**Longitudinal drum cutter for mid-size excavators**

**Who needs it and why**
- Contractors with 15 to 25 t excavators who cut narrow trenches, shafts and pile heads in rock, concrete and frozen ground.
- It takes the bucket's place: one toothed drum, turning about the unit's long axis, plunges in and then sweeps.

**Goals**
- Cut trenches no wider than 500 mm. The whole unit must follow its cut at least 1 m down.
- Cutting force at the teeth: at least 35 kN at full pressure.
- Drum speed: 60 to 110 rpm over the carrier's range of flow.
- Change worn teeth on site with hand tools.
- Change the cutting head on site without losing oil.

**Limits**
- Overall length up to 1,400 mm; mass up to 650 kg.
- Works cost up to €18,000 at 100 units a year; dedicated tooling up to €40,000 in all.

**Loads and duty**
- The carrier pushes down with 80 kN and sideways with 35 kN at the tip.
- The side load reverses with each pass; life is 200,000 passes.
- Stones, slurry and dust surround the head.

**What it must fit**
- Carrier hydraulics: 350 bar, 120 to 160 l/min, up to 70 kW; case drain at 3 bar. The carrier has the relief valve.
- Straight hose ends up to 50 mm across, leaving along the trench: supply and return M42 x 2, drain M26 x 1.5, all with 24 degree cones.
- Adapter plate of 410 mm (x, across the trench) by 530 mm (y, along it). Positions from its centre:
  - M24 bolts pass through at x ±180 and ±80, y ±240.
  - M24 bolts screw in from above at x ±180, y ±80.

# The design

**What the trench and the pump settle**

I set the cut at 450 mm, which leaves 50 mm for wander in a 500 mm trench. The housing has to follow, so nothing across the trench may be wider than the cut. The widest part is the mounting plate, 425 mm where it swells over the tube.

At a tip radius of 225 mm, 35 kN needs 7.9 kNm, or 1.41 litres a turn at 350 bar before losses. The speed limits ask for at least 160/110 = 1.45 litres and at most 120/60 = 2.0. I take 1.69 litres:

- Speed: 71 rpm at 120 l/min, 95 rpm at 160 l/min.
- Torque: 0.00169 m³ x 35 MPa / 2π = 9.4 kNm in theory.
- Tip force: 9.4 / 0.225 = 42 kN. I use this as the side load too, since it exceeds the carrier's 35 kN.

At 160 l/min, 70 kW allows only 262 bar.

**Where the motor and the bending go**

| Choice | Taken | Alternative, and why it loses |
|---|---|---|
| Motor place | In the housing, above the drum | Inside the drum: the picks stand 102 mm proud, so even a 500 mm cut leaves a 295 mm drum, and the motor is 318 mm across |
| Drive | Slow radial piston motor, direct | Fast motor with planetary gear: a gear set and its oil space to pay for, with no need for the reduction |
| Bending | Own shaft on two tapered roller bearings | Drum on the motor's shaft: 42 kN x 0.7 m = 29 kNm at the joint would go through the motor |
| Housing | Rolled tube welded to plate and flange | Casting: another large pattern out of the tooling budget |
| Lower seal | Metal face seal | Rubber lip: slurry would grind it and its track |

The cost aim decides two of these: no gearbox, and dedicated tooling only for the bearing housing and the pick holders.

The tube carries the whole load, and a crack at a corner of its window could drop the cutter. I ask for a safety factor of 1.5 against fatigue there, which sets the wall at 32 mm. With 20 mm the corners would bear an estimated 163 MPa against 173 MPa at the cut edge, a factor of only 1.06. The thicker wall grows inward and raises the tube's modulus by (406⁴ - 342⁴) / (406⁴ - 366⁴) = 1.46. That leaves about 163 / 1.46 = 112 MPa, a factor of 1.54. This clears 1.5 by only 3% on an estimate, so the corners must be calculated under all loads together before release.

**An overhung drum on two bearings**

The bearings are 150 x 270 x 77 and 140 x 210 x 45 mm, back to back, with their middles 181 mm apart. The side load puts about 42 x 689/181 = 160 kN on the lower one and 118 kN on the upper. Bending at the lower bearing is 42 kN x 0.508 m = 21 kNm, or 64 MPa in the 150 mm journal. That stress reverses with every turn, beside a shoulder radius of only 2.5 mm, so the shaft is 42CrMo4.

Plunging force goes from the drum to the shaft's shoulder, the lower bearing, a shoulder in the bearing housing and the motor flange. A shaft nut sets the preload, and a tab washer locks it.

The motor's splined hub turns the shaft directly. The 82 mm neck beside the spline carries 87 MPa of shear. Spline flanks bear about 43 MPa if all 34 teeth share.

**A head that comes off with the oil left in**

The shaft ends in four flats, 130 and 160 mm apart, in a milled socket. Pressure rises toward the corners to about 40 MPa. Four M20 cross screws pass through the drum and lie in grooves across two of the flats. The grooves sit 0.5 mm high, so the screws rest on them while the drum touches its shoulder, and their clamping holds it there. If the clamping slips, the 21 mm holes let the drum drop by 0.5 mm. The lower seal cover is screwed to the shaft, not to the drum, so the bearing chamber stays shut when the drum slides off.

The chamber takes 4.2 litres of gear oil and keeps about 1 litre of air. When it is 50 K warmer, the air reaches about 0.4 bar, so no breather is needed in the slurry. Above, a lip seal on a hardened sleeve parts gear oil from hydraulic oil.

**Thirty picks round a narrow drum**

Two spirals of fifteen picks wind down the drum and lean toward its axis at the nose. Every pick meets its path at 47 degrees. With two picks sharing full torque, each takes 20.9 / cos 47° = 30.6 kN along its axis. The holder's weld, 10 mm deep round a 56 x 44 mm foot, has a modulus of 19,700 mm³. On a 50 mm arm it bears 78 MPa in bending.

Picks turn freely in their holders and are kept by a clip. They are driven out from behind, or wedged out under the collar.

**Hoses in a tight front**

The two ports stand 32 degrees either side of the front. Straight fittings there would run the hose ends into the guard. Port flanges with faces slanted by 22 degrees turn them to 10 degrees, and a 50 mm hose end passes the cheek by 8 mm.

**Pieces and how they are made**

| Piece | Material | Process, and what it asks |
|---|---|---|
| Mounting plate, 30 mm | S355 | Plasma cut, drilled; tapped 25 mm deep after welding, as the tube stands beneath |
| Housing tube, 32 mm wall | S355 | Cut flat, rolled hot, as cold rolling would stretch so thick a wall by 9%; welded, ends turned; window corners of 45 mm |
| Motor flange | S355 | Rough turned, welded in, then all fits turned in one set-up |
| Port cover | S355 | Cut flat, rolled; one radius |
| Guard cheeks, roof | S355, 15 mm | Laser cut, bevelled for welding |
| Label plates | Aluminium | Laser cut, glued on |
| Port flanges, seal covers | C45 | Turned, drilled; slant cut on an angle plate |
| Seal sleeve | C45 | Turned, hardened, ground |
| Bearing housing | Ductile iron | Sand cast round one core; seats ground |
| Output shaft | 42CrMo4 | Turned from tempered bar, hobbed, milled, ground |
| Drum, nose | S355 | Turned; socket and seats milled; welded together |
| Pick holder, 3,000 a year | 42CrMo4 | Drop forged with 5 degrees of draft, faced, bored |
| Pick, 3,000 a year | 42CrMo4 | Turned, tip brazed, hardened |

Motor, bearings, shaft nut, tab washer, seals, fittings, plugs, carbide tips, clips and fasteners are bought.

**Order of assembly**

1. Weld tube and motor flange, turn the fits, then weld on the plate. Weld the guard and the head. Paint them.
2. Press both bearing cups into the bare bearing housing, so that no force passes the rollers. Seat the warm lower cone on the shaft and lower the housing over it.
3. Fit the warm upper cone, tab washer and nut; then the face seal and lower cover from below.
4. Fit the sleeve. Lower the welded housing on and tighten twelve M20 screws.
5. Lower the upper seal cover and the motor through the plate's opening.
6. Fit port flanges and fittings through the window, then the guard. Fill with oil.
7. Slide on the head, fit the cross screws, then picks and clips.

**Check against the brief**

| Target | Verdict |
|---|---|
| Trench up to 500 mm | Met: 450 mm cut, 425 mm housing |
| Follows at least 1 m down | Met in a swept trench: 1,240 mm to the mounting face. Unswept, the eye bolt stops it at about 0.7 m, and without that the guard at 0.87 m, so a deeper cut must first be swept longer |
| Length up to 1,400 mm | Met: 1,240 mm |
| Mass up to 650 kg | Met: 609 kg before weld beads and oil, which add about 15 kg |
| Tip force of 35 kN at full pressure | Met by estimate: about 8.8 kNm after losses gives 39 kN; to be tested. At 160 l/min the carrier's 70 kW leaves about 29 kN |
| 60 to 110 rpm | Met: 71 to 95 rpm, before leakage |
| 80 kN down, 35 kN sideways, 200,000 passes | Not shown: bearing life and fatigue of shaft shoulder, tube and welds are to be worked out under both loads, then to be tested |
| Keeps out stones and slurry | To be tested |
| Picks changed with hand tools | Met by layout; seized picks to be tested |
| Head changed without losing oil | Met: the chamber stays closed |
| Adapter and hoses | Met: all positions and threads as given |
| Works cost, tooling | Not costed; direct drive, welded housing and only two tooled pieces serve them. Quotes must be set against €18,000 and €40,000 |

Weak spots that stay open:

- Holder welds should last some hundreds of hours at full torque. If one pick at the full radius stalls the drum, the stress in its weld doubles; nearer the axis it rises further. At 79 mm it reaches 156 x 225 / 79 = 444 MPa, past the yield of S355, and at the innermost tip, 19 mm out, 1,847 MPa. Stronger welds alone can't cover that, so plunging needs a lower pressure limit, still to be worked out. Holders are wear parts, if the buyer agrees; he must also say how many hours 200,000 passes take.
- Only 4 mm of rim remains outside the housing screws' holes, and the cone below them calls for a short bit. The rim's stress under the tightened screws is still to be calculated.
- Two holders are moved up to clear the cross screws, which leaves one 30 mm step between cutting lines on the wall. If trial cuts leave a ridge there, the rows must be respaced.
- The cross screw holes run out into the drum's guide bore with a very thin edge, which needs a chamfer that isn't in the model yet.

design.py (build123d, millimetres) builds the pieces and their assembly, and ends with product, the parts list, where each made piece names the folder of its shop programs. Part 1 of 2:

FILE: design.py
"""Longitudinal drum cutter for an excavator: a hydraulic motor turns a drum with thirty picks about the upright axis."""
from math import acos, cos, degrees, radians, sin, sqrt, tan

from build123d import *


# Main sizes
LENGTH, BODY_L, HEAD_L, CUT_D = 1240, 540, 400, 450
FRONT = -90  # azimuth of the hydraulic ports
EDGE, LEAD = 1, 2  # broken edges; lead-ins for seals, bearings and threads
CORD, GLAND_W, GLAND_DEPTH = 3, 4, 2.5  # radial O-rings and their grooves
SLIP = 0.15  # play of a spigot

# Ratings: 1.69 litres a turn give 71 rpm and 70 kW at 120 litres a minute, before losses. Hoses, check valve and relief valve come with the carrier
BAR, DRAIN_BAR, TORQUE, PICKS_IN_CUT, PLUNGE, SWEEP = 350, 3, 9400, 2, 80000, 42000  # bar, bar, N m, picks, N, N

# Mounting plate
PLATE_W, PLATE_L, PLATE_T, SWELL_D, SWELL_BLEND = 410, 530, 30, 425, 50
OPENING_D, LOBE_R, LOBE_BLEND = 360, 24, 20
BOLT_D, BOLT_ROWS, BOLT_WIDE, BOLT_NARROW, ADAPTER_M = 26, 480, 360, 160, 24
ADAPTER_THREAD_L = 25  # tapped after welding, short of the tube

# Housing tube
TUBE_D, TUBE_WALL, TUBE_L = 406, 32, 414  # its square lower end overhangs the flange's step by 13, for a fillet weld of 12; one of 8 lies inside
TUBE_BEVEL = 27  # inside its upper end, filled by the weld to the plate; a fillet weld of 8 lies outside
WINDOW_ARC, WINDOW_H, WINDOW_R = 98, 120, 45

# Motor flange, from the joint with the bearing housing upward
NECK_D, NECK_H, STEP_D, STEP_H, STEP_CHAMFER, FLANGE_H, WELD_GAP = 360, 65, 380, 96, 3, 100, 1
PILOT_D, WEB_D, WEB_FROM, WEB_TO, SPIGOT_H, RECESS_D, FLANGE_TOP = 250, 200, 38, 66, 12, 319, 110  # the motor stands in the recess
EYE_AT, EYE_H, EYE_M, EYE_SHANK_L, EYE_SEAT_D, EYE_SEAT_R, BLANK_M, BLANK_L = -105, 39, 20, 30, 44, 178, 16, 20  # eye bolt DIN 580
BLANKS_AT = [EYE_AT + 60 * k for k in range(1, 6)]

# Port cover and its guard
COVER_T, COVER_H, COVER_ARC, COVER_R, COVER_DROP = 10, 250, 128, 35, 260
COVER_M, COVER_SCREW_L, COVER_SCREW_ARC, COVER_SCREW_PITCH, LOCK_WASHER_T = 16, 30, 115, 85, 3.4
PORT_DROP, PORT_SPREAD, OPENING_SPREAD, MAIN_OPENING, DRAIN_OPENING = 311, 32, 30, (70, 56), 50
GUARD_T, GUARD_W, GUARD_OUT, CHEEK_H, CHEEK_R, CHEEK_LAND = 15, 300, 262, 220, 30, 1
ROOF_RISE, ROOF_END, ROOF_NIP, ROOF_BEVEL = 60, 238, 14, 5
LABEL_W, LABEL_H, LABEL_T, LABEL_OUT = 60, 115, 0.5, 196

# Bearing housing, from the joint downward
BELL_L, BELL_D, WAIST_D, WAIST_END, CONE_END, RIM_D, RIM_T = 269, 350, 286, 105, 195, 358, 36
JOINT_PCD, JOINT_N, JOINT_M, JOINT_SCREW_L, JACK_M = 328, 12, 20, 60, 16
PLUG_DROP, PLUG_M, PLUG_PITCH, PLUG_SEAT_D, PLUG_SEAT_R, PLUG_RING_T = 82, 22, 1.5, 30, 137, 1.5
MOUTH_D, CHAMBER_D, ABUT_D, ABUT_H, RIM_FILLET, CUP_FILLET, CUP_FIT = 326, 236, 190, 12, 3, 2, 0.04

# The unit takes 4.2 litres of gear oil: lying level, up to a plug that stands 40 degrees above the horizontal. Upright, that covers
# the upper rollers and leaves 1 litre of air, which the oil presses to 0.4 bar when it is 50 K warmer.
# Bearings: bore, outside, width, cone width, cup width
LOWER_BEARING, UPPER_BEARING = (150, 270, 77, 73, 60), (140, 210, 45, 45, 34)  # ISO 355 sizes 32230 and 32028 X
FACE_SEAL_ID, FACE_SEAL_D, FACE_SEAL_H, RAMP_ANGLE, RAMP_FROM, LIP_D, LIP_AT = 275, 309, 19, 10, 4, 307.5, 2  # seat of one half of the metal face seal, from the lapped faces
TORIC_ID, TORIC_CORD, TORIC_AT = 284, 12.7, 11  # the rubber ring, squeezed by a quarter between the seat's ramp and the seal's
LIP_SEAL_D, LIP_SEAL_H, LIP_SEAL_FIT = 170, 15, 0.4  # DIN 3760 140 x 170 x 15

# Output shaft, from the shoulder that the drum bears on
SHOULDER_D, COLLAR_D, COLLAR_FROM, COLLAR_TO, ABUTMENT_D, LOWER_AT = 230, 272, 44, 64, 180, 70
DRIVE_T, DRIVE_W, DRIVE_D, DRIVE_L, CENTRING_D, CENTRING_L = 130, 160, 176, 210, 206, 15
SHANK_D, UPPER_AT, CONE_FIT, NUT_PITCH, THREAD_END = 146, 267, (0.05, 0.02), 2, 340
JOURNAL_D, JOURNAL_END, RUNOUT_D, RUNOUT_END, SPLINE_FROM, SHAFT_END = 100, 376, 82, 400, 412, 480
MODULE, TEETH, PRESSURE_ANGLE, SHIFT = 2.5, 34, 20, 0.8  # the motor's stub spline, 90 x 34 x 2.5 to NF E 22-141 or JIS D 2001, centred on its flanks
SPLINE, HUB = (84, 89.5), (85, 90.75)  # the standard's least and greatest diameters of shaft and hub
NUT_D, NUT_H, NUT_FACE_D, NUT_SLOT, NUT_SLOTS = 180, 22, 160, (14, 6), 4  # DIN 981 KM28
WASHER_D, WASHER_T, TABS_D, TABS, KEYWAY_W, KEYWAY_R = 165, 2, 192, 19, 16, 64  # DIN 5406 MB28, and the keyway for its inner tab
SHOULDER_GLAND, JOURNAL_GLAND, SEAT_FILLET, RUNOUT_FILLET, STEP_CONE, DRIVE_LEAD = 36, 364, 2.5, 3, 6, 10
SLEEVE_D, SLEEVE_H, PIN_D, PIN_L, PIN_PCD = 140, 50, 6, 16, 120  # the motor's sprung distributor holds its cylinder block down on the sleeve

# Seal covers
LOWER_COVER_D, LOWER_COVER_FOOT_D, LOWER_COVER_AT, LOWER_COVER_H = 324, 283, 17, 45
COLLAR_PCD, COLLAR_N, COLLAR_M, COLLAR_SCREW_L, COLLAR_SINK, BONDED_T = 252, 12, 10, 35, 12, 1.5
UPPER_COVER_T, UPPER_COVER_BORE, WEB_PCD, WEB_N, WEB_M, WEB_SCREW_L, WEB_SINK = 20, 144, 226, 8, 8, 25, 9

# Motor and ports
MOTOR_D, MOTOR_FLANGE_H, VALVE_D, MOTOR_H, ROTOR_D, ROTOR_FROM, ROTOR_TO = 318, 60, 260, 195, 220, -10, 84
MOTOR_PCD, MOTOR_N, MOTOR_M, MOTOR_SCREW_L, PORT_FACE_R, GALLERY_L = 290, 16, 16, 80, 122, 45
PORT_D, PORT_H, PORT_BORE, PORT_BOLTS, PORT_M, PORT_SCREW_L, PORT_SINK = 90, 72, 24, (57.2, 27.8), 12, 70, 22  # ISO 6162-2 DN25 flange
PORT_SLANT, SLANT_AT, PORT_BORE_L = 22, 62, 35  # its slanted face turns the fitting forward, so that a hose end of 50 passes the cheek
PORT_GROOVE, PORT_CORD, STUD_M, STUD_PITCH, STUD_L, PORT_THREAD_L, DRAIN_M = (31, 40, 2.8), 3.5, 33, 2, 18, 36, 22  # ISO 9974 stud ends

# Drum, from its upper face downward
DRUM_D, DRUM_STRAIGHT, DRUM_L, TAPER, NOSE_R = 245, 187, 249, 5, 40  # the nose is welded on, so that the drum can be bored from below
SEAM_BEVEL = 18  # down to a land of 2, backed by the nose's spigot; the weld fills it and is ground flush before the holders go on
SOCKET_PLAY, SOCKET_D, SOCKET_R, SOCKET_LEAD, SOCKET_END = 0.3, 183, 10.5, 4, 96  # below the socket, a round bore guides the shaft's corners
NOSE_SPIGOT_D, NOSE_SPIGOT_H, NOSE_Z, SEAT_R, ROOT_GAP = 194, 25, 100, 10, 0.1
CROSS_AT, CROSS_ROWS, CROSS_M, CROSS_HOLE, CROSS_SEAT, CROSS_SEAT_D, CROSS_L = -36, (100, 182), 20, 21, 77, 44, 180
GROOVE_LIFT = 0.5  # the shaft's grooves lie higher than the drum's holes, so that the screws hold the drum up to its shoulder

# Pick and holder, from the face that the collar bears on
PICK_HEAD, PICK_COLLAR_D, PICK_COLLAR_H, PICK_CONE_D, PICK_NOSE_D, PICK_SHANK_D, PICK_SHANK_L = 45, 40, 5, 35, 16, 22, 53
TIP_D, TIP_R, TIP_ANGLE, TIP_OUT, TIP_IN, BRAZE_GAP = 12, 3, 70, 8, 14, 0.1
PRY_CHAMFER = 2.5  # under the collar, for the forked wedge that draws a seized pick
CLIP_GROOVE_D, CLIP_GROOVE_W, CLIP_D, CLIP_T, CLIP_AT, PICK_PLAY = 15, 1.6, 29, 1.5, 43.5, 0.3  # DIN 6799 size 15
HOLDER_W, HOLDER_L, FOOT_L, HEEL_H, BACK_BEVEL, LEDGE = 44, 43, 56, 14, 12, 23
FOOT_BEVEL = 10  # all round, and filled by the weld
ATTACK, TRAIL = 47, 13  # the angle of every pick to its path, and how far round the drum's wall the middle of the foot trails the tip
FORGE_DRAFT, FORGE_STOCK, FORGE_R, FORGE_EDGE_R = 5, 3, 4, 1.5  # draft and radii for the dies
WALL_PICKS, TAPER_PICKS, FIRST_ON_WALL, FIRST_ON_TAPER, PICK_PITCH = 11, 5, 29, 194, 16
SPIRAL_A = (-72, -112, -151, 157, 116, 80, 49, 9)  # azimuths of the feet on the wall and the taper, from the top
SPIRAL_B = (108, 68, 29, -11, -44, -99, -132, -173)
PICK_LIFT = {8: 2, 9: 14}  # two holders stand above their rows, between the cross screws, to let heads and sockets by
NOSE_TIPS = (  # azimuth, radius, height and downward tilt of each tip, at most 23 from the next and with room to weld round each holder
    (-45, 211, 117, 12), (120, 206, 103, 19), (-85, 200, 86, 24), (80, 193, 72, 30), (-129, 181, 56, 38), (40, 169, 44, 48), (-173, 153, 32, 50),
    (-4, 141, 22, 62), (142, 122, 12, 71), (-56, 101, 8, 74), (84, 79, 4, 81), (-124, 63, 3, 86), (-3, 41, 3, 86), (95, 19, 3, 82))

CLEARANCE = {8: 9, 10: 11, 12: 13.5, 16: 17.5, 20: 22}  # ISO 273
COUNTERBORE = {8: 15, 10: 18, 12: 20}
CAP_HEAD = {8: (13, 6), 10: (16, 8), 12: (18, 10), 16: (24, 14), 20: (30, 17)}  # ISO 4762: head, key
PITCH = {8: 1.25, 10: 1.5, 12: 1.75, 16: 2, 20: 2.5, 24: 3}
POINT = tan(radians(31)) / 2  # of a twist drill, over its diameter

# Sizes that follow from these
JOINT_Z, TUBE_ID, COVER_OUT = LENGTH - BODY_L, TUBE_D - 2 * TUBE_WALL, TUBE_D / 2 + COVER_T
TUBE_Z, MOTOR_Z, COVER_Z, PORT_Z = JOINT_Z + STEP_H, JOINT_Z + FLANGE_H, LENGTH - COVER_DROP, LENGTH - PORT_DROP
SPAN = JOINT_Z - HEAD_L  # from the drum's upper face to the joint
NUT_AT, LOWER_COVER_FLOOR = UPPER_AT + UPPER_BEARING[2], COLLAR_FROM - LOWER_COVER_AT
CHEEK_BACK = COVER_OUT / cos(radians(45)) - GUARD_W / 2 - GUARD_T + CHEEK_LAND  # its bevel lies on the cover
REACH = (CUT_D - DRUM_D) / 2  # of a tip over the drum's wall
SADDLE_H = DRUM_D / 2 - sqrt((DRUM_D / 2) ** 2 - (FOOT_L / 2 - FOOT_BEVEL) ** 2)  # of the hollow under a holder, between its toe and heel
NOSE_H = HEAD_L - DRUM_L - NOSE_Z
SEAM_D = DRUM_D - 2 * (DRUM_L - DRUM_STRAIGHT) * tan(radians(TAPER))
NOSE_CORNER_R = SEAM_D / 2 - NOSE_H * tan(radians(TAPER))
NOSE_FLAT_R = NOSE_CORNER_R - NOSE_R * tan(radians(45 - TAPER / 2))
PORTS_AT, PLUGS_AT = (FRONT - PORT_SPREAD, FRONT + PORT_SPREAD), (FRONT, FRONT + 180)
COVER_SCREWS = [(FRONT + side * COVER_SCREW_ARC / 2, row * COVER_SCREW_PITCH) for side in (-1, 1) for row in (-1, 0, 1)]
CROSS_SCREWS = [(side * DRIVE_W / 2, -row) for row in CROSS_ROWS for side in (-1, 1)]
LOWER_SEAT_D, UPPER_SEAT_D = LOWER_BEARING[1] - CUP_FIT, UPPER_BEARING[1] - CUP_FIT
LOWER_SEAT_Z, UPPER_SEAT_Z = LOWER_AT + LOWER_BEARING[2] - SPAN, UPPER_AT - SPAN
MOUTH_Z, SEAL_SEAT_Z = COLLAR_TO - SPAN, COLLAR_FROM + 2 * FACE_SEAL_H - SPAN
RAMP_END_D = FACE_SEAL_D - 2 * (FACE_SEAL_H - RAMP_FROM) * tan(radians(RAMP_ANGLE))
LOWER_JOURNAL_D, UPPER_JOURNAL_D = LOWER_BEARING[0] + CONE_FIT[0], UPPER_BEARING[0] + CONE_FIT[1]
LOWER_END, NUT_M = LOWER_AT + LOWER_BEARING[3], UPPER_BEARING[0]
THREAD_RELIEF = (NUT_M - 3, NUT_AT - 5, NUT_AT)  # diameter, from, to
JOINT_HOLES, WEB_HOLES, PIN_HOLES = list(PolarLocations(JOINT_PCD / 2, JOINT_N)), list(PolarLocations(WEB_PCD / 2, WEB_N)), list(PolarLocations(PIN_PCD / 2, 2))
MOTOR_HOLES, COLLAR_HOLES = list(PolarLocations(MOTOR_PCD / 2, MOTOR_N, 180 / MOTOR_N)), list(PolarLocations(COLLAR_PCD / 2, COLLAR_N, 180 / COLLAR_N))
PORT_HOLES, JACK_HOLES = list(GridLocations(*PORT_BOLTS, 2, 2)), list(PolarLocations(JOINT_PCD / 2, 2, EYE_AT))
BASE, FLIP = (Align.CENTER, Align.CENTER, Align.MIN), Rot(180, 0, 0)
SLANT = Pos(0, 0, SLANT_AT) * Rot(-PORT_SLANT, 0, 0)  # the face of a port flange that its fitting bears on
FOOT = Pos(0, 0, PICK_HEAD - TIP_R) * Rot(0, 90 - ATTACK, 0) * Pos(0, 0, TIP_R - CUT_D / 2) * Rot(0, TRAIL, 0) * Pos(0, 0, DRUM_D / 2)  # its middle touches the drum


def half_section(*corners):
    """The face that is revolved about Z, from (diameter, z) corners."""
    return Face(Wire.make_polygon([(d / 2, 0, z) for d, z in corners]))


def ring(inner, outer, z0, z1, mode=Mode.ADD):
    revolve(half_section((inner, z0), (outer, z0), (outer, z1), (inner, z1)), mode=mode)


def gland(d, z):
    """An O-ring groove about z, in a spigot of diameter d."""
    ring(d - 2 * GLAND_DEPTH, d + 1, z - GLAND_W / 2, z + GLAND_W / 2, Mode.SUBTRACT)


def rims(piece, *corners):
    """The circular edges at these (diameter, z) corners."""
    return [e for e in piece.edges().filter_by(GeomType.CIRCLE) for d, z in corners if abs(2 * e.radius - d) + abs(e.arc_center.Z - z) < 0.01]


def radial(azimuth, r, z):
    """A place on a round wall, with its Z pointing outward and its X downward."""
    return Rot(0, 0, azimuth) * Pos(r, 0, z) * Rot(0, 90, 0)


def bore(places, d, depth):
    with Locations(*places):
        Cylinder(d / 2, depth, align=(Align.CENTER, Align.CENTER, Align.MAX), mode=Mode.SUBTRACT)


def drilled(places, d, depth):
    with Locations(*places):
        add(Solid.revolve(half_section((0, 0), (d, 0), (d, -depth), (0, -depth - d * POINT)), 360, Axis.Z), mode=Mode.SUBTRACT)


def thread_depths(m, engaged):
    """How deep a blind hole is tapped and drilled for a screw that enters so far."""
    return engaged + 2 * PITCH[m], engaged + 5 * PITCH[m]


def blind_thread(places, m, engaged):
    tapped, deep = thread_depths(m, engaged)
    drilled(places, m - PITCH[m], deep)
    bore(places, m, tapped)


def curved_plate(r, thickness, arc, height, corner):
    """A rolled plate about Z that faces the front, with round corners."""
    with BuildPart() as plate:
        revolve(half_section((2 * r, -height / 2), (2 * (r + thickness), -height / 2), (2 * (r + thickness), height / 2), (2 * r, height / 2)), revolution_arc=arc)
        fillet(plate.edges().filter_by(lambda e: abs(e.length - thickness) < 0.01), corner)
    return plate.part.rotate(Axis.Z, FRONT - arc / 2)


def seal_seat(floor, way):
    """The corners of a face seal's seat, from its floor toward the lapped faces, which lie that way: a ramp for the toric ring, and a lip that keeps it in."""
    corners = (RAMP_END_D, FACE_SEAL_H), (FACE_SEAL_D, RAMP_FROM), (LIP_D, LIP_AT + 0.5), (LIP_D, LIP_AT), (LIP_D + 2 * EDGE, LIP_AT - EDGE)
    return [(d, floor + way * (FACE_SEAL_H - depth)) for d, depth in corners]


def spline_outline(least, greatest, play=0):
    """The motor's spline between two diameters, with a tooth on Y; play widens the teeth, for the hub."""
    pitch_d, alpha = MODULE * TEETH, radians(PRESSURE_ANGLE)
    flank = []
    for d in (least, (least + greatest) / 2, greatest):
        phi = acos(pitch_d * cos(alpha) / d)
        flank.append((d / 2, 90 / TEETH + degrees((2 * SHIFT * MODULE * tan(alpha) + play) / pitch_d + tan(alpha) - alpha - tan(phi) + phi)))
    edges = []
    for k in range(TEETH):
        def at(r, angle):
            return Vector(0, r).rotate(Axis.Z, 360 * k / TEETH + angle)
        up, down = [at(r, -a) for r, a in flank], [at(r, a) for r, a in flank[::-1]]
        arcs = up, (up[2], at(greatest / 2, 0), down[0]), down, (down[2], at(least / 2, 180 / TEETH), at(least / 2, 360 / TEETH - flank[0][1]))
        edges += [Edge.make_three_point_arc(*arc) for arc in arcs]
    return Face(Wire(edges))


# Housing. The weld beads are left off

def make_mounting_plate():
    with BuildPart() as plate:
        with BuildSketch() as outline:
            Rectangle(PLATE_W, PLATE_L)
            Circle(SWELL_D / 2)
            fillet(outline.vertices().filter_by(lambda v: 1 < abs(v.Y) < PLATE_L / 4), SWELL_BLEND)
        extrude(amount=PLATE_T)
        with BuildSketch() as opening:
            Circle(OPENING_D / 2)
            with GridLocations(BOLT_WIDE, BOLT_NARROW, 2, 2):
                Circle(LOBE_R, mode=Mode.SUBTRACT)
            fillet(opening.vertices().filter_by(lambda v: abs(v.Y) > 1 and abs(Vector(v).length - OPENING_D / 2) < 0.01), LOBE_BLEND)
        extrude(amount=PLATE_T, mode=Mode.SUBTRACT)
        for across in (BOLT_WIDE, BOLT_NARROW):
            with GridLocations(across, BOLT_ROWS, 2, 2):
                Hole(BOLT_D / 2)
        with Locations((0, 0, PLATE_T)), GridLocations(BOLT_WIDE, BOLT_NARROW, 2, 2):
            CounterBoreHole((ADAPTER_M - PITCH[ADAPTER_M]) / 2, ADAPTER_M / 2, ADAPTER_THREAD_L)
    return plate.part


def make_housing_tube():
    middle, along = (TUBE_D - TUBE_WALL) / 2, [k / 8 for k in range(9)]
    flat = RectangleRounded(WINDOW_H, middle * radians(WINDOW_ARC), WINDOW_R)
    ends = [radial(FRONT, r, PORT_Z - TUBE_Z) * Face(Wire([Edge.make_spline([Vector(p.X, r * tan(p.Y / middle)) for p in e.positions(along)], parameters=along) for e in flat.edges()]))
            for r in (middle / 2, middle + TUBE_WALL)]
    with BuildPart() as tube:
        revolve(half_section((TUBE_ID, 0), (TUBE_D, 0), (TUBE_D, TUBE_L), (TUBE_ID + 2 * TUBE_BEVEL, TUBE_L), (TUBE_ID, TUBE_L - TUBE_BEVEL)))
        loft(ends, ruled=True, mode=Mode.SUBTRACT)  # cut flat, the window fans out when the tube is rolled
        bore([radial(a, TUBE_D / 2, COVER_Z - TUBE_Z + z) for a, z in COVER_SCREWS], COVER_M, TUBE_WALL + 1)
    return tube.part


def make_motor_flange():
    spigot = TUBE_ID - 2 * WELD_GAP
    with BuildPart() as flange:
        revolve(half_section((PILOT_D, 0), (NECK_D, 0), (NECK_D, NECK_H), (STEP_D, NECK_H), (STEP_D, STEP_H), (spigot, STEP_H), (spigot, FLANGE_TOP), (RECESS_D, FLANGE_TOP),
                             (RECESS_D, FLANGE_H), (PILOT_D, FLANGE_H), (PILOT_D, WEB_TO), (WEB_D, WEB_TO), (WEB_D, WEB_FROM), (PILOT_D, WEB_FROM)))
        chamfer(rims(flange, (PILOT_D, 0), (PILOT_D, FLANGE_H), (WEB_D, WEB_TO), (spigot, FLANGE_TOP)), LEAD)
        chamfer(rims(flange, (NECK_D, 0)), EDGE)
        chamfer(rims(flange, (STEP_D, NECK_H)), STEP_CHAMFER)
        blind_thread([p * FLIP for p in JOINT_HOLES], JOINT_M, JOINT_SCREW_L - RIM_T)
        blind_thread([Pos(0, 0, FLANGE_H) * p for p in MOTOR_HOLES], MOTOR_M, MOTOR_SCREW_L - MOTOR_FLANGE_H)
        blind_thread([Pos(0, 0, WEB_TO) * p for p in WEB_HOLES], WEB_M, WEB_SCREW_L - UPPER_COVER_T + WEB_SINK)
        blind_thread([radial(a, NECK_D / 2, EYE_H) for a in BLANKS_AT], BLANK_M, BLANK_L)
        bore([radial(EYE_AT, NECK_D / 2, EYE_H)], EYE_SEAT_D, NECK_D / 2 - EYE_SEAT_R)
        blind_thread([radial(EYE_AT, EYE_SEAT_R, EYE_H)], EYE_M, EYE_SHANK_L)
    return flange.part

def make_port_cover():
    middle, blank = TUBE_D / 2 + COVER_T / 2, curved_plate(TUBE_D / 2, COVER_T, COVER_ARC, COVER_H, COVER_R)
    main, drain = SlotOverall(*MAIN_OPENING, rotation=90), Circle(DRAIN_OPENING / 2)
    with BuildPart() as cover:
        add(blank)
        for azimuth, shape in zip((FRONT - OPENING_SPREAD, FRONT + OPENING_SPREAD, FRONT), (main, main, drain)):  # cut flat, the openings fan out when the plate is rolled
            half = shape.bounding_box().max.Y
            ends = [radial(azimuth, r, PORT_Z - COVER_Z) * scale(shape, (1, r * tan(half / middle) / half, 1), mode=Mode.PRIVATE)
                    for r in (middle - COVER_T, middle + COVER_T)]
            loft([end.face() for end in ends], ruled=True, mode=Mode.SUBTRACT)
        bore([radial(a, COVER_OUT, z) for a, z in COVER_SCREWS], CLEARANCE[COVER_M], COVER_T + 1)
    return cover.part


def make_guard_cheek():
    with BuildPart() as cheek:
        with BuildSketch() as outline:
            Rectangle(GUARD_OUT - CHEEK_BACK, CHEEK_H, align=(Align.MIN, Align.CENTER))
            fillet(outline.vertices().group_by(Axis.X)[-1], CHEEK_R)
        extrude(amount=GUARD_T)
        chamfer(cheek.edges().group_by(Axis.X)[0].sort_by(Axis.Z)[-1], GUARD_T - CHEEK_LAND)
    return cheek.part


def make_guard_roof():
    with BuildPart() as roof:
        with BuildSketch():
            with BuildLine():
                front = ThreePointArc((-GUARD_W / 2, -ROOF_END), (0, -GUARD_OUT), (GUARD_W / 2, -ROOF_END))
                back = -(CHEEK_BACK + GUARD_T - CHEEK_LAND + ROOF_NIP)
                Polyline(front @ 1, (GUARD_W / 2, back), (-GUARD_W / 2, back), front @ 0)
            make_face()
            Circle(COVER_OUT, mode=Mode.SUBTRACT)
        extrude(amount=GUARD_T)
        chamfer(roof.edges().group_by(Axis.Z)[-1].sort_by(Axis.Y)[1:], ROOF_BEVEL)  # for the weld
    return roof.part


def make_label_plate():
    with BuildPart() as label:
        Box(LABEL_W, LABEL_H, LABEL_T, align=BASE)
    return label.part


def make_port_flange():
    with BuildPart() as flange:
        ring(0, PORT_D, 0, PORT_H)
        chamfer(rims(flange, (PORT_D, 0), (PORT_D, PORT_H)), EDGE)
        with Locations((0, 0, PORT_H)), GridLocations(*PORT_BOLTS, 2, 2):
            CounterBoreHole(CLEARANCE[PORT_M] / 2, COUNTERBORE[PORT_M] / 2, PORT_SINK)
        split(bisect_by=Plane(SLANT), keep=Keep.BOTTOM)
        drilled([FLIP], PORT_BORE, PORT_BORE_L)
        bore([SLANT], STUD_M - STUD_PITCH, PORT_THREAD_L)
        bore([SLANT], STUD_M, STUD_L + 2 * STUD_PITCH)
        ring(*PORT_GROOVE[:2], 0, PORT_GROOVE[2], Mode.SUBTRACT)
    return flange.part


# Bearing unit

def make_bearing_housing():
    spigot = PILOT_D - SLIP
    with BuildPart() as bell:
        revolve(half_section((MOUTH_D, -BELL_L), (BELL_D, -BELL_L), (BELL_D, -CONE_END), (WAIST_D, -WAIST_END), (WAIST_D, -RIM_T), (RIM_D, -RIM_T),
                             (RIM_D, 0), (spigot, 0), (spigot, SPIGOT_H), (UPPER_SEAT_D, SPIGOT_H), (UPPER_SEAT_D, UPPER_SEAT_Z), (ABUT_D, UPPER_SEAT_Z),
                             (ABUT_D, UPPER_SEAT_Z - ABUT_H), (CHAMBER_D, UPPER_SEAT_Z - ABUT_H - (CHAMBER_D - ABUT_D) / 2), (CHAMBER_D, LOWER_SEAT_Z),
                             (LOWER_SEAT_D, LOWER_SEAT_Z), (LOWER_SEAT_D, SEAL_SEAT_Z), *seal_seat(SEAL_SEAT_Z, -1), (MOUTH_D, MOUTH_Z)))
        chamfer(rims(bell, (BELL_D, -BELL_L), (LOWER_SEAT_D, SEAL_SEAT_Z), (UPPER_SEAT_D, SPIGOT_H)), LEAD)
        chamfer(rims(bell, (RIM_D, 0), (spigot, SPIGOT_H)), EDGE)
        fillet(rims(bell, (WAIST_D, -RIM_T)), RIM_FILLET)
        fillet(rims(bell, (LOWER_SEAT_D, LOWER_SEAT_Z), (UPPER_SEAT_D, UPPER_SEAT_Z)), CUP_FILLET)
        gland(PILOT_D, SPIGOT_H / 2)
        bore(JOINT_HOLES, CLEARANCE[JOINT_M], RIM_T)
        bore(JACK_HOLES, JACK_M, RIM_T)
        plugs = [radial(a, WAIST_D / 2, -PLUG_DROP) for a in PLUGS_AT]
        bore(plugs, PLUG_SEAT_D, WAIST_D / 2 - PLUG_SEAT_R)
        bore(plugs, PLUG_M, (WAIST_D - CHAMBER_D) / 2 + 1)
    return bell.part


def make_output_shaft():
    neck, centring, journal, tips = SHOULDER_D - SLIP, CENTRING_D - 2 * SLIP, JOURNAL_D - SLIP, SPLINE[1]
    with BuildPart() as shaft:
        revolve(half_section((0, -DRIVE_L), (DRIVE_D, -DRIVE_L), (DRIVE_D, -CENTRING_L), (centring, -CENTRING_L), (centring, 0), (neck, 0),
                             (neck, COLLAR_FROM), (COLLAR_D, COLLAR_FROM), (COLLAR_D, COLLAR_TO), (ABUTMENT_D, COLLAR_TO), (ABUTMENT_D, LOWER_AT),
                             (LOWER_JOURNAL_D, LOWER_AT), (LOWER_JOURNAL_D, LOWER_END), (SHANK_D, LOWER_END + STEP_CONE), (SHANK_D, UPPER_AT - 2 * STEP_CONE),
                             (UPPER_JOURNAL_D, UPPER_AT - STEP_CONE), (UPPER_JOURNAL_D, NUT_AT), (NUT_M, NUT_AT), (NUT_M, THREAD_END), (journal, THREAD_END),
                             (journal, JOURNAL_END), (RUNOUT_D, JOURNAL_END), (RUNOUT_D, RUNOUT_END), (tips, SPLINE_FROM), (tips, SHAFT_END), (0, SHAFT_END)))
        chamfer(rims(shaft, (DRIVE_D, -DRIVE_L)), DRIVE_LEAD)
        chamfer(rims(shaft, (centring, -CENTRING_L), (neck, 0), (COLLAR_D, COLLAR_TO), (NUT_M, THREAD_END), (journal, JOURNAL_END), (tips, SHAFT_END)), LEAD)
        fillet(rims(shaft, (LOWER_JOURNAL_D, LOWER_AT)), SEAT_FILLET)
        fillet(rims(shaft, (RUNOUT_D, JOURNAL_END)), RUNOUT_FILLET)
        ring(THREAD_RELIEF[0], NUT_M + 1, *THREAD_RELIEF[1:], Mode.SUBTRACT)
        gland(SHOULDER_D, SHOULDER_GLAND)
        gland(JOURNAL_D, JOURNAL_GLAND)
        with BuildSketch(Plane.XY.offset(-CENTRING_L)):  # the four flats that drive the drum
            Circle(DRIVE_D)
            Rectangle(DRIVE_T, DRIVE_W, mode=Mode.SUBTRACT)
        extrude(amount=-DRIVE_L, mode=Mode.SUBTRACT)
        bore([Pos(DRIVE_T / 2, y, z + GROOVE_LIFT) * Rot(0, 90, 0) for y, z in CROSS_SCREWS], CROSS_HOLE, DRIVE_T)
        with BuildSketch(Plane.XY.offset(SHAFT_END)):
            Circle(tips)
            add(spline_outline(*SPLINE), mode=Mode.SUBTRACT)
        extrude(amount=RUNOUT_END - SHAFT_END, mode=Mode.SUBTRACT)
        with BuildSketch(Plane.XZ.offset(-KEYWAY_R)):  # keyway for the tab washer
            with Locations((0, (NUT_AT + THREAD_END) / 2)):
                SlotCenterToCenter(THREAD_END - NUT_AT, KEYWAY_W, rotation=90)
        extrude(amount=-KEYWAY_W, mode=Mode.SUBTRACT)
        bore([Pos(0, 0, COLLAR_TO) * p for p in COLLAR_HOLES], COLLAR_M, COLLAR_TO - COLLAR_FROM)
        drilled([Pos(0, 0, THREAD_END) * p for p in PIN_HOLES], PIN_D, PIN_L / 2 + 1)
    return shaft.part


def make_seal_sleeve():
    with BuildPart() as sleeve:
        ring(JOURNAL_D, SLEEVE_D, 0, SLEEVE_H)
        chamfer(rims(sleeve, (JOURNAL_D, 0), (SLEEVE_D, SLEEVE_H)), LEAD)
        drilled([p * FLIP for p in PIN_HOLES], PIN_D, PIN_L / 2 + 1)
    return sleeve.part


def make_lower_seal_cover():
    with BuildPart() as cover:
        revolve(half_section((SHOULDER_D, 0), (LOWER_COVER_FOOT_D, 0), (LOWER_COVER_D, (LOWER_COVER_D - LOWER_COVER_FOOT_D) / 2), (LOWER_COVER_D, LOWER_COVER_H),
                             *seal_seat(LOWER_COVER_FLOOR, 1)[::-1], (SHOULDER_D, LOWER_COVER_FLOOR)))
        chamfer(rims(cover, (SHOULDER_D, LOWER_COVER_FLOOR)), LEAD)
        with Locations(*[p * FLIP for p in COLLAR_HOLES]):
            CounterBoreHole(CLEARANCE[COLLAR_M] / 2, COUNTERBORE[COLLAR_M] / 2, COLLAR_SINK)
    return cover.part


def make_upper_seal_cover():
    spigot, rim, floor = WEB_D - SLIP, PILOT_D - 1, UPPER_COVER_T - LIP_SEAL_H
    with BuildPart() as cover:
        revolve(half_section((UPPER_COVER_BORE, -SPIGOT_H), (spigot, -SPIGOT_H), (spigot, 0), (rim, 0), (rim, UPPER_COVER_T),
                             (LIP_SEAL_D, UPPER_COVER_T), (LIP_SEAL_D, floor), (UPPER_COVER_BORE, floor)))
        chamfer(rims(cover, (spigot, -SPIGOT_H), (rim, UPPER_COVER_T), (LIP_SEAL_D, UPPER_COVER_T)), EDGE)
        gland(WEB_D, -SPIGOT_H / 2)
        with Locations(*[Pos(0, 0, UPPER_COVER_T) * p for p in WEB_HOLES]):
            CounterBoreHole(CLEARANCE[WEB_M] / 2, COUNTERBORE[WEB_M] / 2, WEB_SINK)
    return cover.part


# Cutting head

def socket_outline():
    with BuildSketch() as socket:
        Rectangle(DRIVE_T + SOCKET_PLAY, DRIVE_W + SOCKET_PLAY)
        Circle(SOCKET_D / 2, mode=Mode.INTERSECT)
        fillet(socket.vertices(), SOCKET_R)
    return socket.face()


def make_drum():
    with BuildPart() as drum:
        revolve(half_section((0, -DRUM_L), (SEAM_D, -DRUM_L), (DRUM_D, -DRUM_STRAIGHT), (DRUM_D, 0), (CENTRING_D, 0), (CENTRING_D, -CENTRING_L - 1), (0, -CENTRING_L - 1)))
        chamfer(rims(drum, (SEAM_D, -DRUM_L)), SEAM_BEVEL)
        chamfer(rims(drum, (CENTRING_D, 0)), LEAD)
        bore([Pos(0, 0, -DRUM_L) * FLIP], NOSE_SPIGOT_D, NOSE_SPIGOT_H + 1)
        extrude(socket_outline(), SOCKET_END + 1, dir=(0, 0, -1), mode=Mode.SUBTRACT)
        chamfer(drum.faces().filter_by(Plane.XY).sort_by(Axis.Z)[-2].inner_wires()[0].edges(), SOCKET_LEAD)
        ring(0, DRIVE_D + SOCKET_PLAY, -DRUM_L, -SOCKET_END, Mode.SUBTRACT)
        mouths = [Pos(end * DRUM_D / 2, y, z) * Rot(0, end * 90, 0) for y, z in CROSS_SCREWS for end in (-1, 1)]
        bore(mouths, CROSS_SEAT_D, DRUM_D / 2 - CROSS_SEAT)
        bore(mouths[::2], CROSS_HOLE, DRUM_D)
    return drum.part


def make_nose_blank():
    spigot = NOSE_SPIGOT_D - 2 * SLIP
    with BuildPart() as nose:
        revolve(half_section((0, 0), (2 * NOSE_CORNER_R, 0), (SEAM_D, NOSE_H), (spigot, NOSE_H), (spigot, NOSE_H + NOSE_SPIGOT_H), (0, NOSE_H + NOSE_SPIGOT_H)))
        fillet(rims(nose, (2 * NOSE_CORNER_R, 0)), NOSE_R)
        chamfer(rims(nose, (spigot, NOSE_H + NOSE_SPIGOT_H)), LEAD)
    return nose.part


def make_drum_nose():
    """Each holder stands with toe and heel on a flat seat, sunk so far that its pick meets the rock at the angle of the others. The seats run out with the radius of a ball mill."""
    blank = make_nose_blank()
    with BuildPart() as nose:
        add(blank)
        for seat in nose_seats():
            with BuildPart(mode=Mode.SUBTRACT):
                with BuildSketch(Plane(seat).offset(SEAT_R)):
                    Rectangle(FOOT_L, HOLDER_W)
                extrude(amount=REACH, dir=(0, 0, -1))
                offset(amount=SEAT_R)
    return nose.part


def make_holder_forging():
    """Parted in its middle plane, with stock on the face and the foot."""
    r, half, sole = HOLDER_W / 2, FOOT_L / 2, FOOT_L / 2 - FOOT_BEVEL - FORGE_STOCK
    corners = (-half, FOOT_BEVEL), (-sole, -FORGE_STOCK), (sole, -FORGE_STOCK), (half, FOOT_BEVEL), (half, SADDLE_H + HEEL_H)  # with the weld bevels at toe and heel
    toe, *under, heel = [(FOOT * Pos(back, 0, up - SADDLE_H)).position for back, up in corners]
    chin = toe.X + (FORGE_STOCK - toe.Z) / tan(radians(ATTACK))
    with BuildPart() as forging:
        with BuildSketch(Plane.XZ) as outline:
            Polygon((2 * r, FORGE_STOCK), (chin, FORGE_STOCK), *[(p.X, p.Z) for p in (toe, *under, heel)], (heel.X, -HOLDER_L),
                    (r - BACK_BEVEL, -HOLDER_L), (2 * r, r + BACK_BEVEL - HOLDER_L), align=None)
            fillet(outline.vertices(), FORGE_R)
        extrude(amount=r, taper=FORGE_DRAFT)
        fillet(forging.faces().sort_by(Axis.Y)[0].edges(), FORGE_EDGE_R)
        mirror(about=Plane.XZ)
        with BuildSketch():  # round back
            Circle(r)
            Rectangle(REACH, HOLDER_W, align=(Align.MAX, Align.CENTER))
        extrude(amount=REACH, both=True, mode=Mode.INTERSECT)
        with BuildSketch(Plane(FOOT * Plane.YZ.location)):  # weld bevels along the foot
            Polygon((0, FOOT_BEVEL - r), (CUT_D, FOOT_BEVEL - r + CUT_D), (-CUT_D, FOOT_BEVEL - r + CUT_D), align=None)
        extrude(amount=REACH, both=True, mode=Mode.INTERSECT)
    return forging.part


def make_pick_holder():
    forging = make_holder_forging()
    with BuildPart() as holder:
        add(forging)
        with Locations((-LEDGE, 0)):  # the face, which leaves a ledge beside the pick's collar
            Box(REACH, REACH, REACH, align=(Align.MIN, Align.CENTER, Align.MIN), mode=Mode.SUBTRACT)
        with Locations(FOOT * Pos(0, 0, -DRUM_D / 2) * Rot(90, 0, 0)):  # the foot is hollowed to the drum's wall
            Cylinder(DRUM_D / 2, HOLDER_W, mode=Mode.SUBTRACT)
        CounterSinkHole((PICK_SHANK_D + PICK_PLAY) / 2, (PICK_SHANK_D + PICK_PLAY) / 2 + LEAD, counter_sink_angle=90)
    return holder.part


def make_pick():
    shank, top, floor = PICK_SHANK_D, PICK_HEAD - TIP_OUT, PICK_HEAD - TIP_OUT - TIP_IN
    with BuildPart() as pick:
        revolve(half_section((0, -PICK_SHANK_L), (shank, -PICK_SHANK_L), (shank, 0), (PICK_COLLAR_D, 0), (PICK_COLLAR_D, PICK_COLLAR_H),
                             (PICK_CONE_D, PICK_COLLAR_H + 3), (PICK_NOSE_D, top), (TIP_D + BRAZE_GAP, top), (TIP_D + BRAZE_GAP, floor), (0, floor)))
        chamfer(rims(pick, (shank, -PICK_SHANK_L)), LEAD)
        chamfer(rims(pick, (PICK_COLLAR_D, 0)), PRY_CHAMFER)
        fillet(rims(pick, (shank, 0)), 1.5)
        ring(CLIP_GROOVE_D, shank + 1, -CLIP_AT - CLIP_GROOVE_W, -CLIP_AT, Mode.SUBTRACT)
    return pick.part

def holder_places():
    """The face of each holder. On the wall and the taper the feet are placed, in the two spirals by turns; on the nose, the tips."""
    rows = [(FIRST_ON_WALL + k * PICK_PITCH - PICK_LIFT.get(k + 1, 0), 0) for k in range(WALL_PICKS)] + [(FIRST_ON_TAPER + k * PICK_PITCH, TAPER) for k in range(TAPER_PICKS)]
    azimuths = [a for pair in zip(SPIRAL_A, SPIRAL_B) for a in pair]
    feet = [(a, DRUM_D / 2 - (drop - DRUM_STRAIGHT) * tan(radians(tilt)), HEAD_L - drop, tilt) for a, (drop, tilt) in zip(azimuths, rows)]
    from_foot, from_tip = FOOT.inverse(), Rot(0, ATTACK - 90, 0) * Pos(0, 0, TIP_R - PICK_HEAD)
    return [radial(a, r, z) * Rot(0, tilt, 90) * shift for spots, shift in ((feet, from_foot), (NOSE_TIPS, from_tip)) for a, r, z, tilt in spots]


def nose_seats():
    """The middle of each seat, from the end of the nose."""
    return [Pos(0, 0, -NOSE_Z) * p * FOOT * Pos(0, 0, -SADDLE_H - ROOT_GAP) for p in holder_places()[-len(NOSE_TIPS):]]


# Bought parts

def hexagon(across_flats, z=0):
    return Face(Wire.make_polygon([Vector(across_flats / 2 / cos(radians(30)), 0, z).rotate(Axis.Z, 60 * k) for k in range(6)]))


def make_ring(inner, outer, height):
    with BuildPart() as plain:
        ring(inner, outer, 0, height)
    return plain.part


def make_o_ring(inner, cord=CORD):
    with BuildPart() as o_ring:
        Torus((inner + cord) / 2, cord / 2)
    return o_ring.part


def make_cap_screw(m, length):
    head, key = CAP_HEAD[m]
    with BuildPart() as screw:
        revolve(half_section((0, -length), (m, -length), (m, 0), (head, 0), (head, m), (0, m)))
        chamfer(rims(screw, (head, m), (m, -length)), m / 16)
        extrude(hexagon(key, m), -0.55 * m, mode=Mode.SUBTRACT)
    return screw.part


def make_set_screw(m, length):
    with BuildPart() as screw:
        ring(0, m, -length, 0)
        chamfer(rims(screw, (m, -length)), 0.6)
        extrude(hexagon(m / 2), -0.6 * m, mode=Mode.SUBTRACT)
    return screw.part


def make_lock_nut():
    with BuildPart() as nut:
        extrude(hexagon(30), 17)
        revolve(half_section((CROSS_M, 0), (30, 0), (35, 2), (35, 15), (30, 17), (CROSS_M, 17)), mode=Mode.INTERSECT)
        revolve(half_section((CROSS_M, 17), (28, 17), (28, 20), (24, 22), (CROSS_M, 22)))
    return nut.part


def make_shaft_nut():
    with BuildPart() as nut:
        revolve(half_section((NUT_M, 0), (NUT_FACE_D, 0), (NUT_D, 6), (NUT_D, NUT_H), (NUT_M, NUT_H)))
        with PolarLocations(NUT_D / 2, NUT_SLOTS):
            Box(2 * NUT_SLOT[1], NUT_SLOT[0], NUT_H, align=BASE, mode=Mode.SUBTRACT)
    return nut.part


def make_tab_washer():
    """On Y, its inner tab lies in the shaft's keyway, and an outer tab is bent up into a slot of the nut."""
    root, tab, outward = WASHER_D / 2 - 1, NUT_SLOT[0] - 1, (Align.MIN, Align.CENTER, Align.MIN)
    length, upright = TABS_D / 2 - root, NUT_D / 2 - NUT_SLOT[1] + 0.5
    with BuildPart() as washer:
        ring(NUT_M, WASHER_D, 0, WASHER_T)
        with Locations((KEYWAY_R + 1, 0)):
            Box(KEYWAY_W, KEYWAY_W - 0.5, WASHER_T, align=outward)
        with Locations(*[p * Rot(0, -25, 0) for p in PolarLocations(root, TABS)][1:]):
            Box(length, tab, WASHER_T, align=outward)
        with Locations((root, 0)):
            Box(upright - root, tab, WASHER_T, align=outward)
        with Locations((upright, 0)):
            Box(WASHER_T, tab, length - WASHER_T, align=outward)
    return washer.part.rotate(Axis.Z, 90)


def make_eye_bolt():
    with BuildPart() as eye:
        revolve(half_section((0, -EYE_SHANK_L), (EYE_M, -EYE_SHANK_L), (EYE_M, 0), (40, 0), (40, 7), (24, 14), (0, 14)))
        with Locations(Pos(0, 0, 35) * Rot(90, 0, 0)):
            Torus(28, 8)
    return eye.part


def make_oil_plug():
    with BuildPart() as plug:
        revolve(half_section((0, -12), (PLUG_M, -12), (PLUG_M, 0), (27, 0), (27, 4), (0, 4)))
        extrude(hexagon(10, -4), 8, mode=Mode.SUBTRACT)
    return plug.part


def make_fitting(stud, stud_l, neck, key, body_l, nipple, nipple_l, passage):
    """A straight stud coupling with a 24 degree cone, ISO 8434-1. The soft seal under its shoulder is left off"""
    end = body_l + nipple_l
    with BuildPart() as fitting:
        revolve(half_section((0, -stud_l), (stud, -stud_l), (stud, 0), (neck, 0), (neck, body_l), (nipple, body_l), (nipple, end - 1), (nipple - 2, end), (0, end)))
        extrude(hexagon(key, body_l), -16)
        revolve(half_section((0, -stud_l), (passage, -stud_l), (passage, end - 13), (nipple - 13, end - 13), (nipple - 8, end), (0, end)), mode=Mode.SUBTRACT)
    return fitting.part


def make_bearing(inner, outer, width, cone_w, cup_w):
    """The cone with its rollers, and the cup. The cone's back face is at z = 0."""
    wide, narrow = outer - (outer - inner) / 6, outer - (outer - inner) * 0.4
    with BuildPart() as cone:
        revolve(half_section((inner, 0), (narrow - 16, 0), (narrow - 16, 6), (wide, width - cup_w), (narrow, width - 6), (inner + 20, cone_w - 4), (inner + 20, cone_w), (inner, cone_w)))
        fillet(rims(cone, (inner, 0)), 3)
    with BuildPart() as cup:
        revolve(half_section((wide + SLIP, width - cup_w), (outer, width - cup_w), (outer, width), (narrow + SLIP, width), (narrow + SLIP, width - 6)))
        fillet(rims(cup, (outer, width)), 2.5)
    return cone.part, cup.part


def make_face_seal_half():
    """The lapped face is at z = 0; the rubber ring bears on the ramp."""
    with BuildPart() as half:
        revolve(half_section((FACE_SEAL_ID, 1), (FACE_SEAL_D - 14, 0), (FACE_SEAL_D - 6, 0), (FACE_SEAL_D - 6, RAMP_FROM), (FACE_SEAL_D - 18, RAMP_FROM),
                             (FACE_SEAL_ID + 9, FACE_SEAL_H - 2), (FACE_SEAL_ID, FACE_SEAL_H - 2)))
    return half.part


def make_lip_seal():
    rim = LIP_SEAL_D + LIP_SEAL_FIT
    with BuildPart() as seal:
        revolve(half_section((SLEEVE_D + 2, 0), (rim, 0), (rim, LIP_SEAL_H), (LIP_SEAL_D - 8, LIP_SEAL_H), (LIP_SEAL_D - 8, 4),
                             (SLEEVE_D + 8, 4), (SLEEVE_D + 8, 13), (SLEEVE_D + 2, 13), (SLEEVE_D - 1, 10), (SLEEVE_D + 2, 6)))
    return seal.part


def make_motor_case():
    ports = [radial(a, PORT_FACE_R, PORT_Z - MOTOR_Z) for a in PORTS_AT]
    drain = radial(FRONT, PORT_FACE_R, PORT_Z - MOTOR_Z)
    with BuildPart() as case:
        revolve(half_section((ROTOR_D + SLIP, -SPIGOT_H), (PILOT_D - SLIP, -SPIGOT_H), (PILOT_D - SLIP, 0), (MOTOR_D, 0), (MOTOR_D, MOTOR_FLANGE_H),
                             (VALVE_D, MOTOR_FLANGE_H), (VALVE_D, MOTOR_H), (0, MOTOR_H), (0, ROTOR_TO + 0.5), (ROTOR_D + SLIP, ROTOR_TO + 0.5)))
        chamfer(rims(case, (VALVE_D, MOTOR_H), (MOTOR_D, MOTOR_FLANGE_H)), 3)
        gland(PILOT_D, -SPIGOT_H / 2)
        bore([Pos(0, 0, MOTOR_FLANGE_H) * p for p in MOTOR_HOLES], CLEARANCE[MOTOR_M], MOTOR_FLANGE_H)
        bore([p * FLIP for p in ports], PORT_D + 4, 20)
        bore([drain * FLIP], 40, 20)
        bore([drain], DRAIN_M, 20)
        for places, d in ((ports, PORT_BORE), ([drain], 12)):  # galleries to the cylinder block
            bore(places, d, GALLERY_L + d / 2)
            bore([p * Pos(0, 0, -GALLERY_L) * Rot(0, -90, 0) for p in places], d - 2, PORT_Z - MOTOR_Z - ROTOR_TO)
        with Locations((0, 0, MOTOR_H)), PolarLocations(VALVE_D / 2 - 20, 5):  # screw heads of its end cover
            add(extrude(hexagon(24), 10, mode=Mode.PRIVATE))
        blind_thread([p * b for p in ports for b in PORT_HOLES], PORT_M, PORT_SCREW_L - PORT_H + PORT_SINK)
    return case.part


def make_motor_rotor():
    with BuildPart() as rotor:
        ring(0, ROTOR_D, ROTOR_FROM, ROTOR_TO)
        extrude(spline_outline(*HUB, SLIP), MOTOR_H, both=True, mode=Mode.SUBTRACT)
    return rotor.part


def make_carbide_tip():
    with BuildPart() as tip:
        with BuildSketch(Plane.XZ) as outline:
            point = TIP_R / sin(radians(TIP_ANGLE / 2)) - TIP_R
            shoulder = point - TIP_D / 2 / tan(radians(TIP_ANGLE / 2))
            Polygon((0, point), (-TIP_D / 2, shoulder), (-TIP_D / 2, -TIP_OUT - TIP_IN), (TIP_D / 2, -TIP_OUT - TIP_IN), (TIP_D / 2, shoulder), align=None)
            fillet(outline.vertices().sort_by(Axis.Y)[-1], TIP_R)
            split(bisect_by=Plane.YZ)
        revolve()
    return tip.part


def make_clip():
    with BuildPart() as clip:
        ring(CLIP_GROOVE_D, CLIP_D, 0, CLIP_T)
        Box(CLIP_D, 12.6, CLIP_T, align=(Align.MIN, Align.CENTER, Align.MIN), mode=Mode.SUBTRACT)
    return clip.part


if __name__ == "__main__":
    joint, web, motor, head = Pos(0, 0, JOINT_Z), Pos(0, 0, JOINT_Z + WEB_TO), Pos(0, 0, MOTOR_Z), Pos(0, 0, HEAD_L) * Rot(0, 0, CROSS_AT)
    ports = [radial(a, PORT_FACE_R, PORT_Z) * Rot(0, 0, turn) for a, turn in zip(PORTS_AT, (0, 180))]
    fittings = [p * SLANT for p in ports]
    plugs = [radial(a, PLUG_SEAT_R, JOINT_Z - PLUG_DROP) for a in PLUGS_AT]
    cheeks = [Plane((side * (GUARD_W / 2 + GUARD_T), -CHEEK_BACK, COVER_Z), (0, -1, 0), (-side, 0, 0)).location for side in (-1, 1)]
    locked = [radial(a, COVER_OUT, COVER_Z + z) for a, z in COVER_SCREWS] + [joint * p * Pos(0, 0, -RIM_T) * FLIP for p in JACK_HOLES]
    collar_seats = [head * Pos(0, 0, LOWER_COVER_AT + COLLAR_SINK) * p * FLIP for p in COLLAR_HOLES]
    cross = [head * Pos(0, y, z) * Rot(0, way, 0) for (y, z), way in zip(CROSS_SCREWS, (90, -90, 90, 90))]  # each nut is where the holders leave room for a socket
    seats = holder_places()
    lower_cone, lower_cup = make_bearing(*LOWER_BEARING)
    upper_cone, upper_cup = make_bearing(*UPPER_BEARING)
    seal_half, lapped = make_face_seal_half(), head * Pos(0, 0, COLLAR_FROM + FACE_SEAL_H)

    def copies(piece, places, shift=Location()):
        return [place * shift * piece for place in places]

    assembly = Compound(children=[
        Pos(0, 0, LENGTH - PLATE_T) * make_mounting_plate(),  # Mounting plate-1
        Pos(0, 0, TUBE_Z) * make_housing_tube(),  # Housing tube-1
        joint * make_motor_flange(),  # Motor flange-1
        Pos(0, 0, COVER_Z) * make_port_cover(),  # Port cover-1
        *copies(make_guard_cheek(), cheeks),  # Guard cheek
        Pos(0, 0, COVER_Z + ROOF_RISE) * make_guard_roof(),  # Guard roof-1
        *copies(make_label_plate(), cheeks, Pos(LABEL_OUT - CHEEK_BACK, 0, -LABEL_T)),  # Label plate
        *copies(make_ring(17, 25.4, LOCK_WASHER_T), locked),  # Lock washer
        *copies(make_cap_screw(COVER_M, COVER_SCREW_L), locked, Pos(0, 0, LOCK_WASHER_T)),  # Cover screw
        radial(EYE_AT, EYE_SEAT_R, JOINT_Z + EYE_H) * make_eye_bolt(),  # Eye bolt-1
        *copies(make_set_screw(BLANK_M, BLANK_L), [radial(a, NECK_D / 2, JOINT_Z + EYE_H) for a in BLANKS_AT]),  # Blanking screw
        motor * make_motor_case(),  # Motor case-1
        head * Pos(0, 0, MOTOR_Z - HEAD_L) * make_motor_rotor(),  # Motor rotor-1
        *copies(make_cap_screw(MOTOR_M, MOTOR_SCREW_L), [motor * p for p in MOTOR_HOLES], Pos(0, 0, MOTOR_FLANGE_H)),  # Motor screw
        *copies(make_o_ring(PILOT_D - 2 * GLAND_DEPTH), [joint * Pos(0, 0, SPIGOT_H / 2), motor * Pos(0, 0, -SPIGOT_H / 2)]),  # Pilot O-ring
        *copies(make_port_flange(), ports),  # Port flange
        *copies(make_o_ring(PORT_GROOVE[1] - 2 * PORT_CORD, PORT_CORD), ports, Pos(0, 0, PORT_GROOVE[2] / 2)),  # Port O-ring
        *copies(make_cap_screw(PORT_M, PORT_SCREW_L), [p * b for p in ports for b in PORT_HOLES], Pos(0, 0, PORT_H - PORT_SINK)),  # Port screw
        *copies(make_fitting(STUD_M, STUD_L, 40, 46, 33, 42, 22, 20), fittings),  # Main fitting
        radial(FRONT, PORT_FACE_R, PORT_Z) * make_fitting(DRAIN_M, 14, 31, 32, 80, 26, 12, 12),  # Drain fitting-1
        web * make_upper_seal_cover(),  # Upper seal cover-1
        web * Pos(0, 0, -SPIGOT_H / 2) * make_o_ring(WEB_D - 2 * GLAND_DEPTH),  # Upper cover O-ring-1
        web * Pos(0, 0, UPPER_COVER_T - LIP_SEAL_H) * make_lip_seal(),  # Shaft seal-1
        *copies(make_cap_screw(WEB_M, WEB_SCREW_L), [web * p for p in WEB_HOLES], Pos(0, 0, UPPER_COVER_T - WEB_SINK)),  # Upper cover screw
        joint * make_bearing_housing(),  # Bearing housing-1
        *copies(make_cap_screw(JOINT_M, JOINT_SCREW_L), [joint * p for p in JOINT_HOLES], Pos(0, 0, -RIM_T) * FLIP),  # Housing screw
        *copies(make_ring(PLUG_M + 0.2, 27, PLUG_RING_T), plugs),  # Plug ring
        *copies(make_oil_plug(), plugs, Pos(0, 0, PLUG_RING_T)),  # Oil plug
        head * make_output_shaft(),  # Output shaft-1
        head * Pos(0, 0, LOWER_AT) * lower_cone,  # Lower bearing cone-1
        head * Pos(0, 0, LOWER_AT) * lower_cup,  # Lower bearing cup-1
        head * Pos(0, 0, NUT_AT) * FLIP * upper_cone,  # Upper bearing cone-1
        head * Pos(0, 0, NUT_AT) * FLIP * upper_cup,  # Upper bearing cup-1
        head * Pos(0, 0, NUT_AT) * make_tab_washer(),  # Tab washer-1
        head * Pos(0, 0, NUT_AT + WASHER_T) * make_shaft_nut(),  # Shaft nut-1
        head * Pos(0, 0, THREAD_END) * make_seal_sleeve(),  # Seal sleeve-1
        *copies(make_ring(PIN_D - 2.4, PIN_D, PIN_L), [head * p for p in PIN_HOLES], Pos(0, 0, THREAD_END - PIN_L / 2)),  # Spring pin
        head * Pos(0, 0, JOURNAL_GLAND) * make_o_ring(JOURNAL_D - 2 * GLAND_DEPTH),  # Sleeve O-ring-1
        lapped * seal_half,  # Face seal fixed ring-1
        lapped * FLIP * seal_half,  # Face seal turning ring-1
        *copies(make_o_ring(TORIC_ID, TORIC_CORD), [lapped, lapped * FLIP], Pos(0, 0, TORIC_AT)),  # Toric ring
        head * Pos(0, 0, LOWER_COVER_AT) * make_lower_seal_cover(),  # Lower seal cover-1
        head * Pos(0, 0, SHOULDER_GLAND) * make_o_ring(SHOULDER_D - 2 * GLAND_DEPTH),  # Lower cover O-ring-1
        *copies(make_ring(10.7, 17, BONDED_T), collar_seats),  # Sealing washer
        *copies(make_cap_screw(COLLAR_M, COLLAR_SCREW_L), collar_seats, Pos(0, 0, BONDED_T)),  # Lower cover screw

        head * make_drum(),  # Drum-1
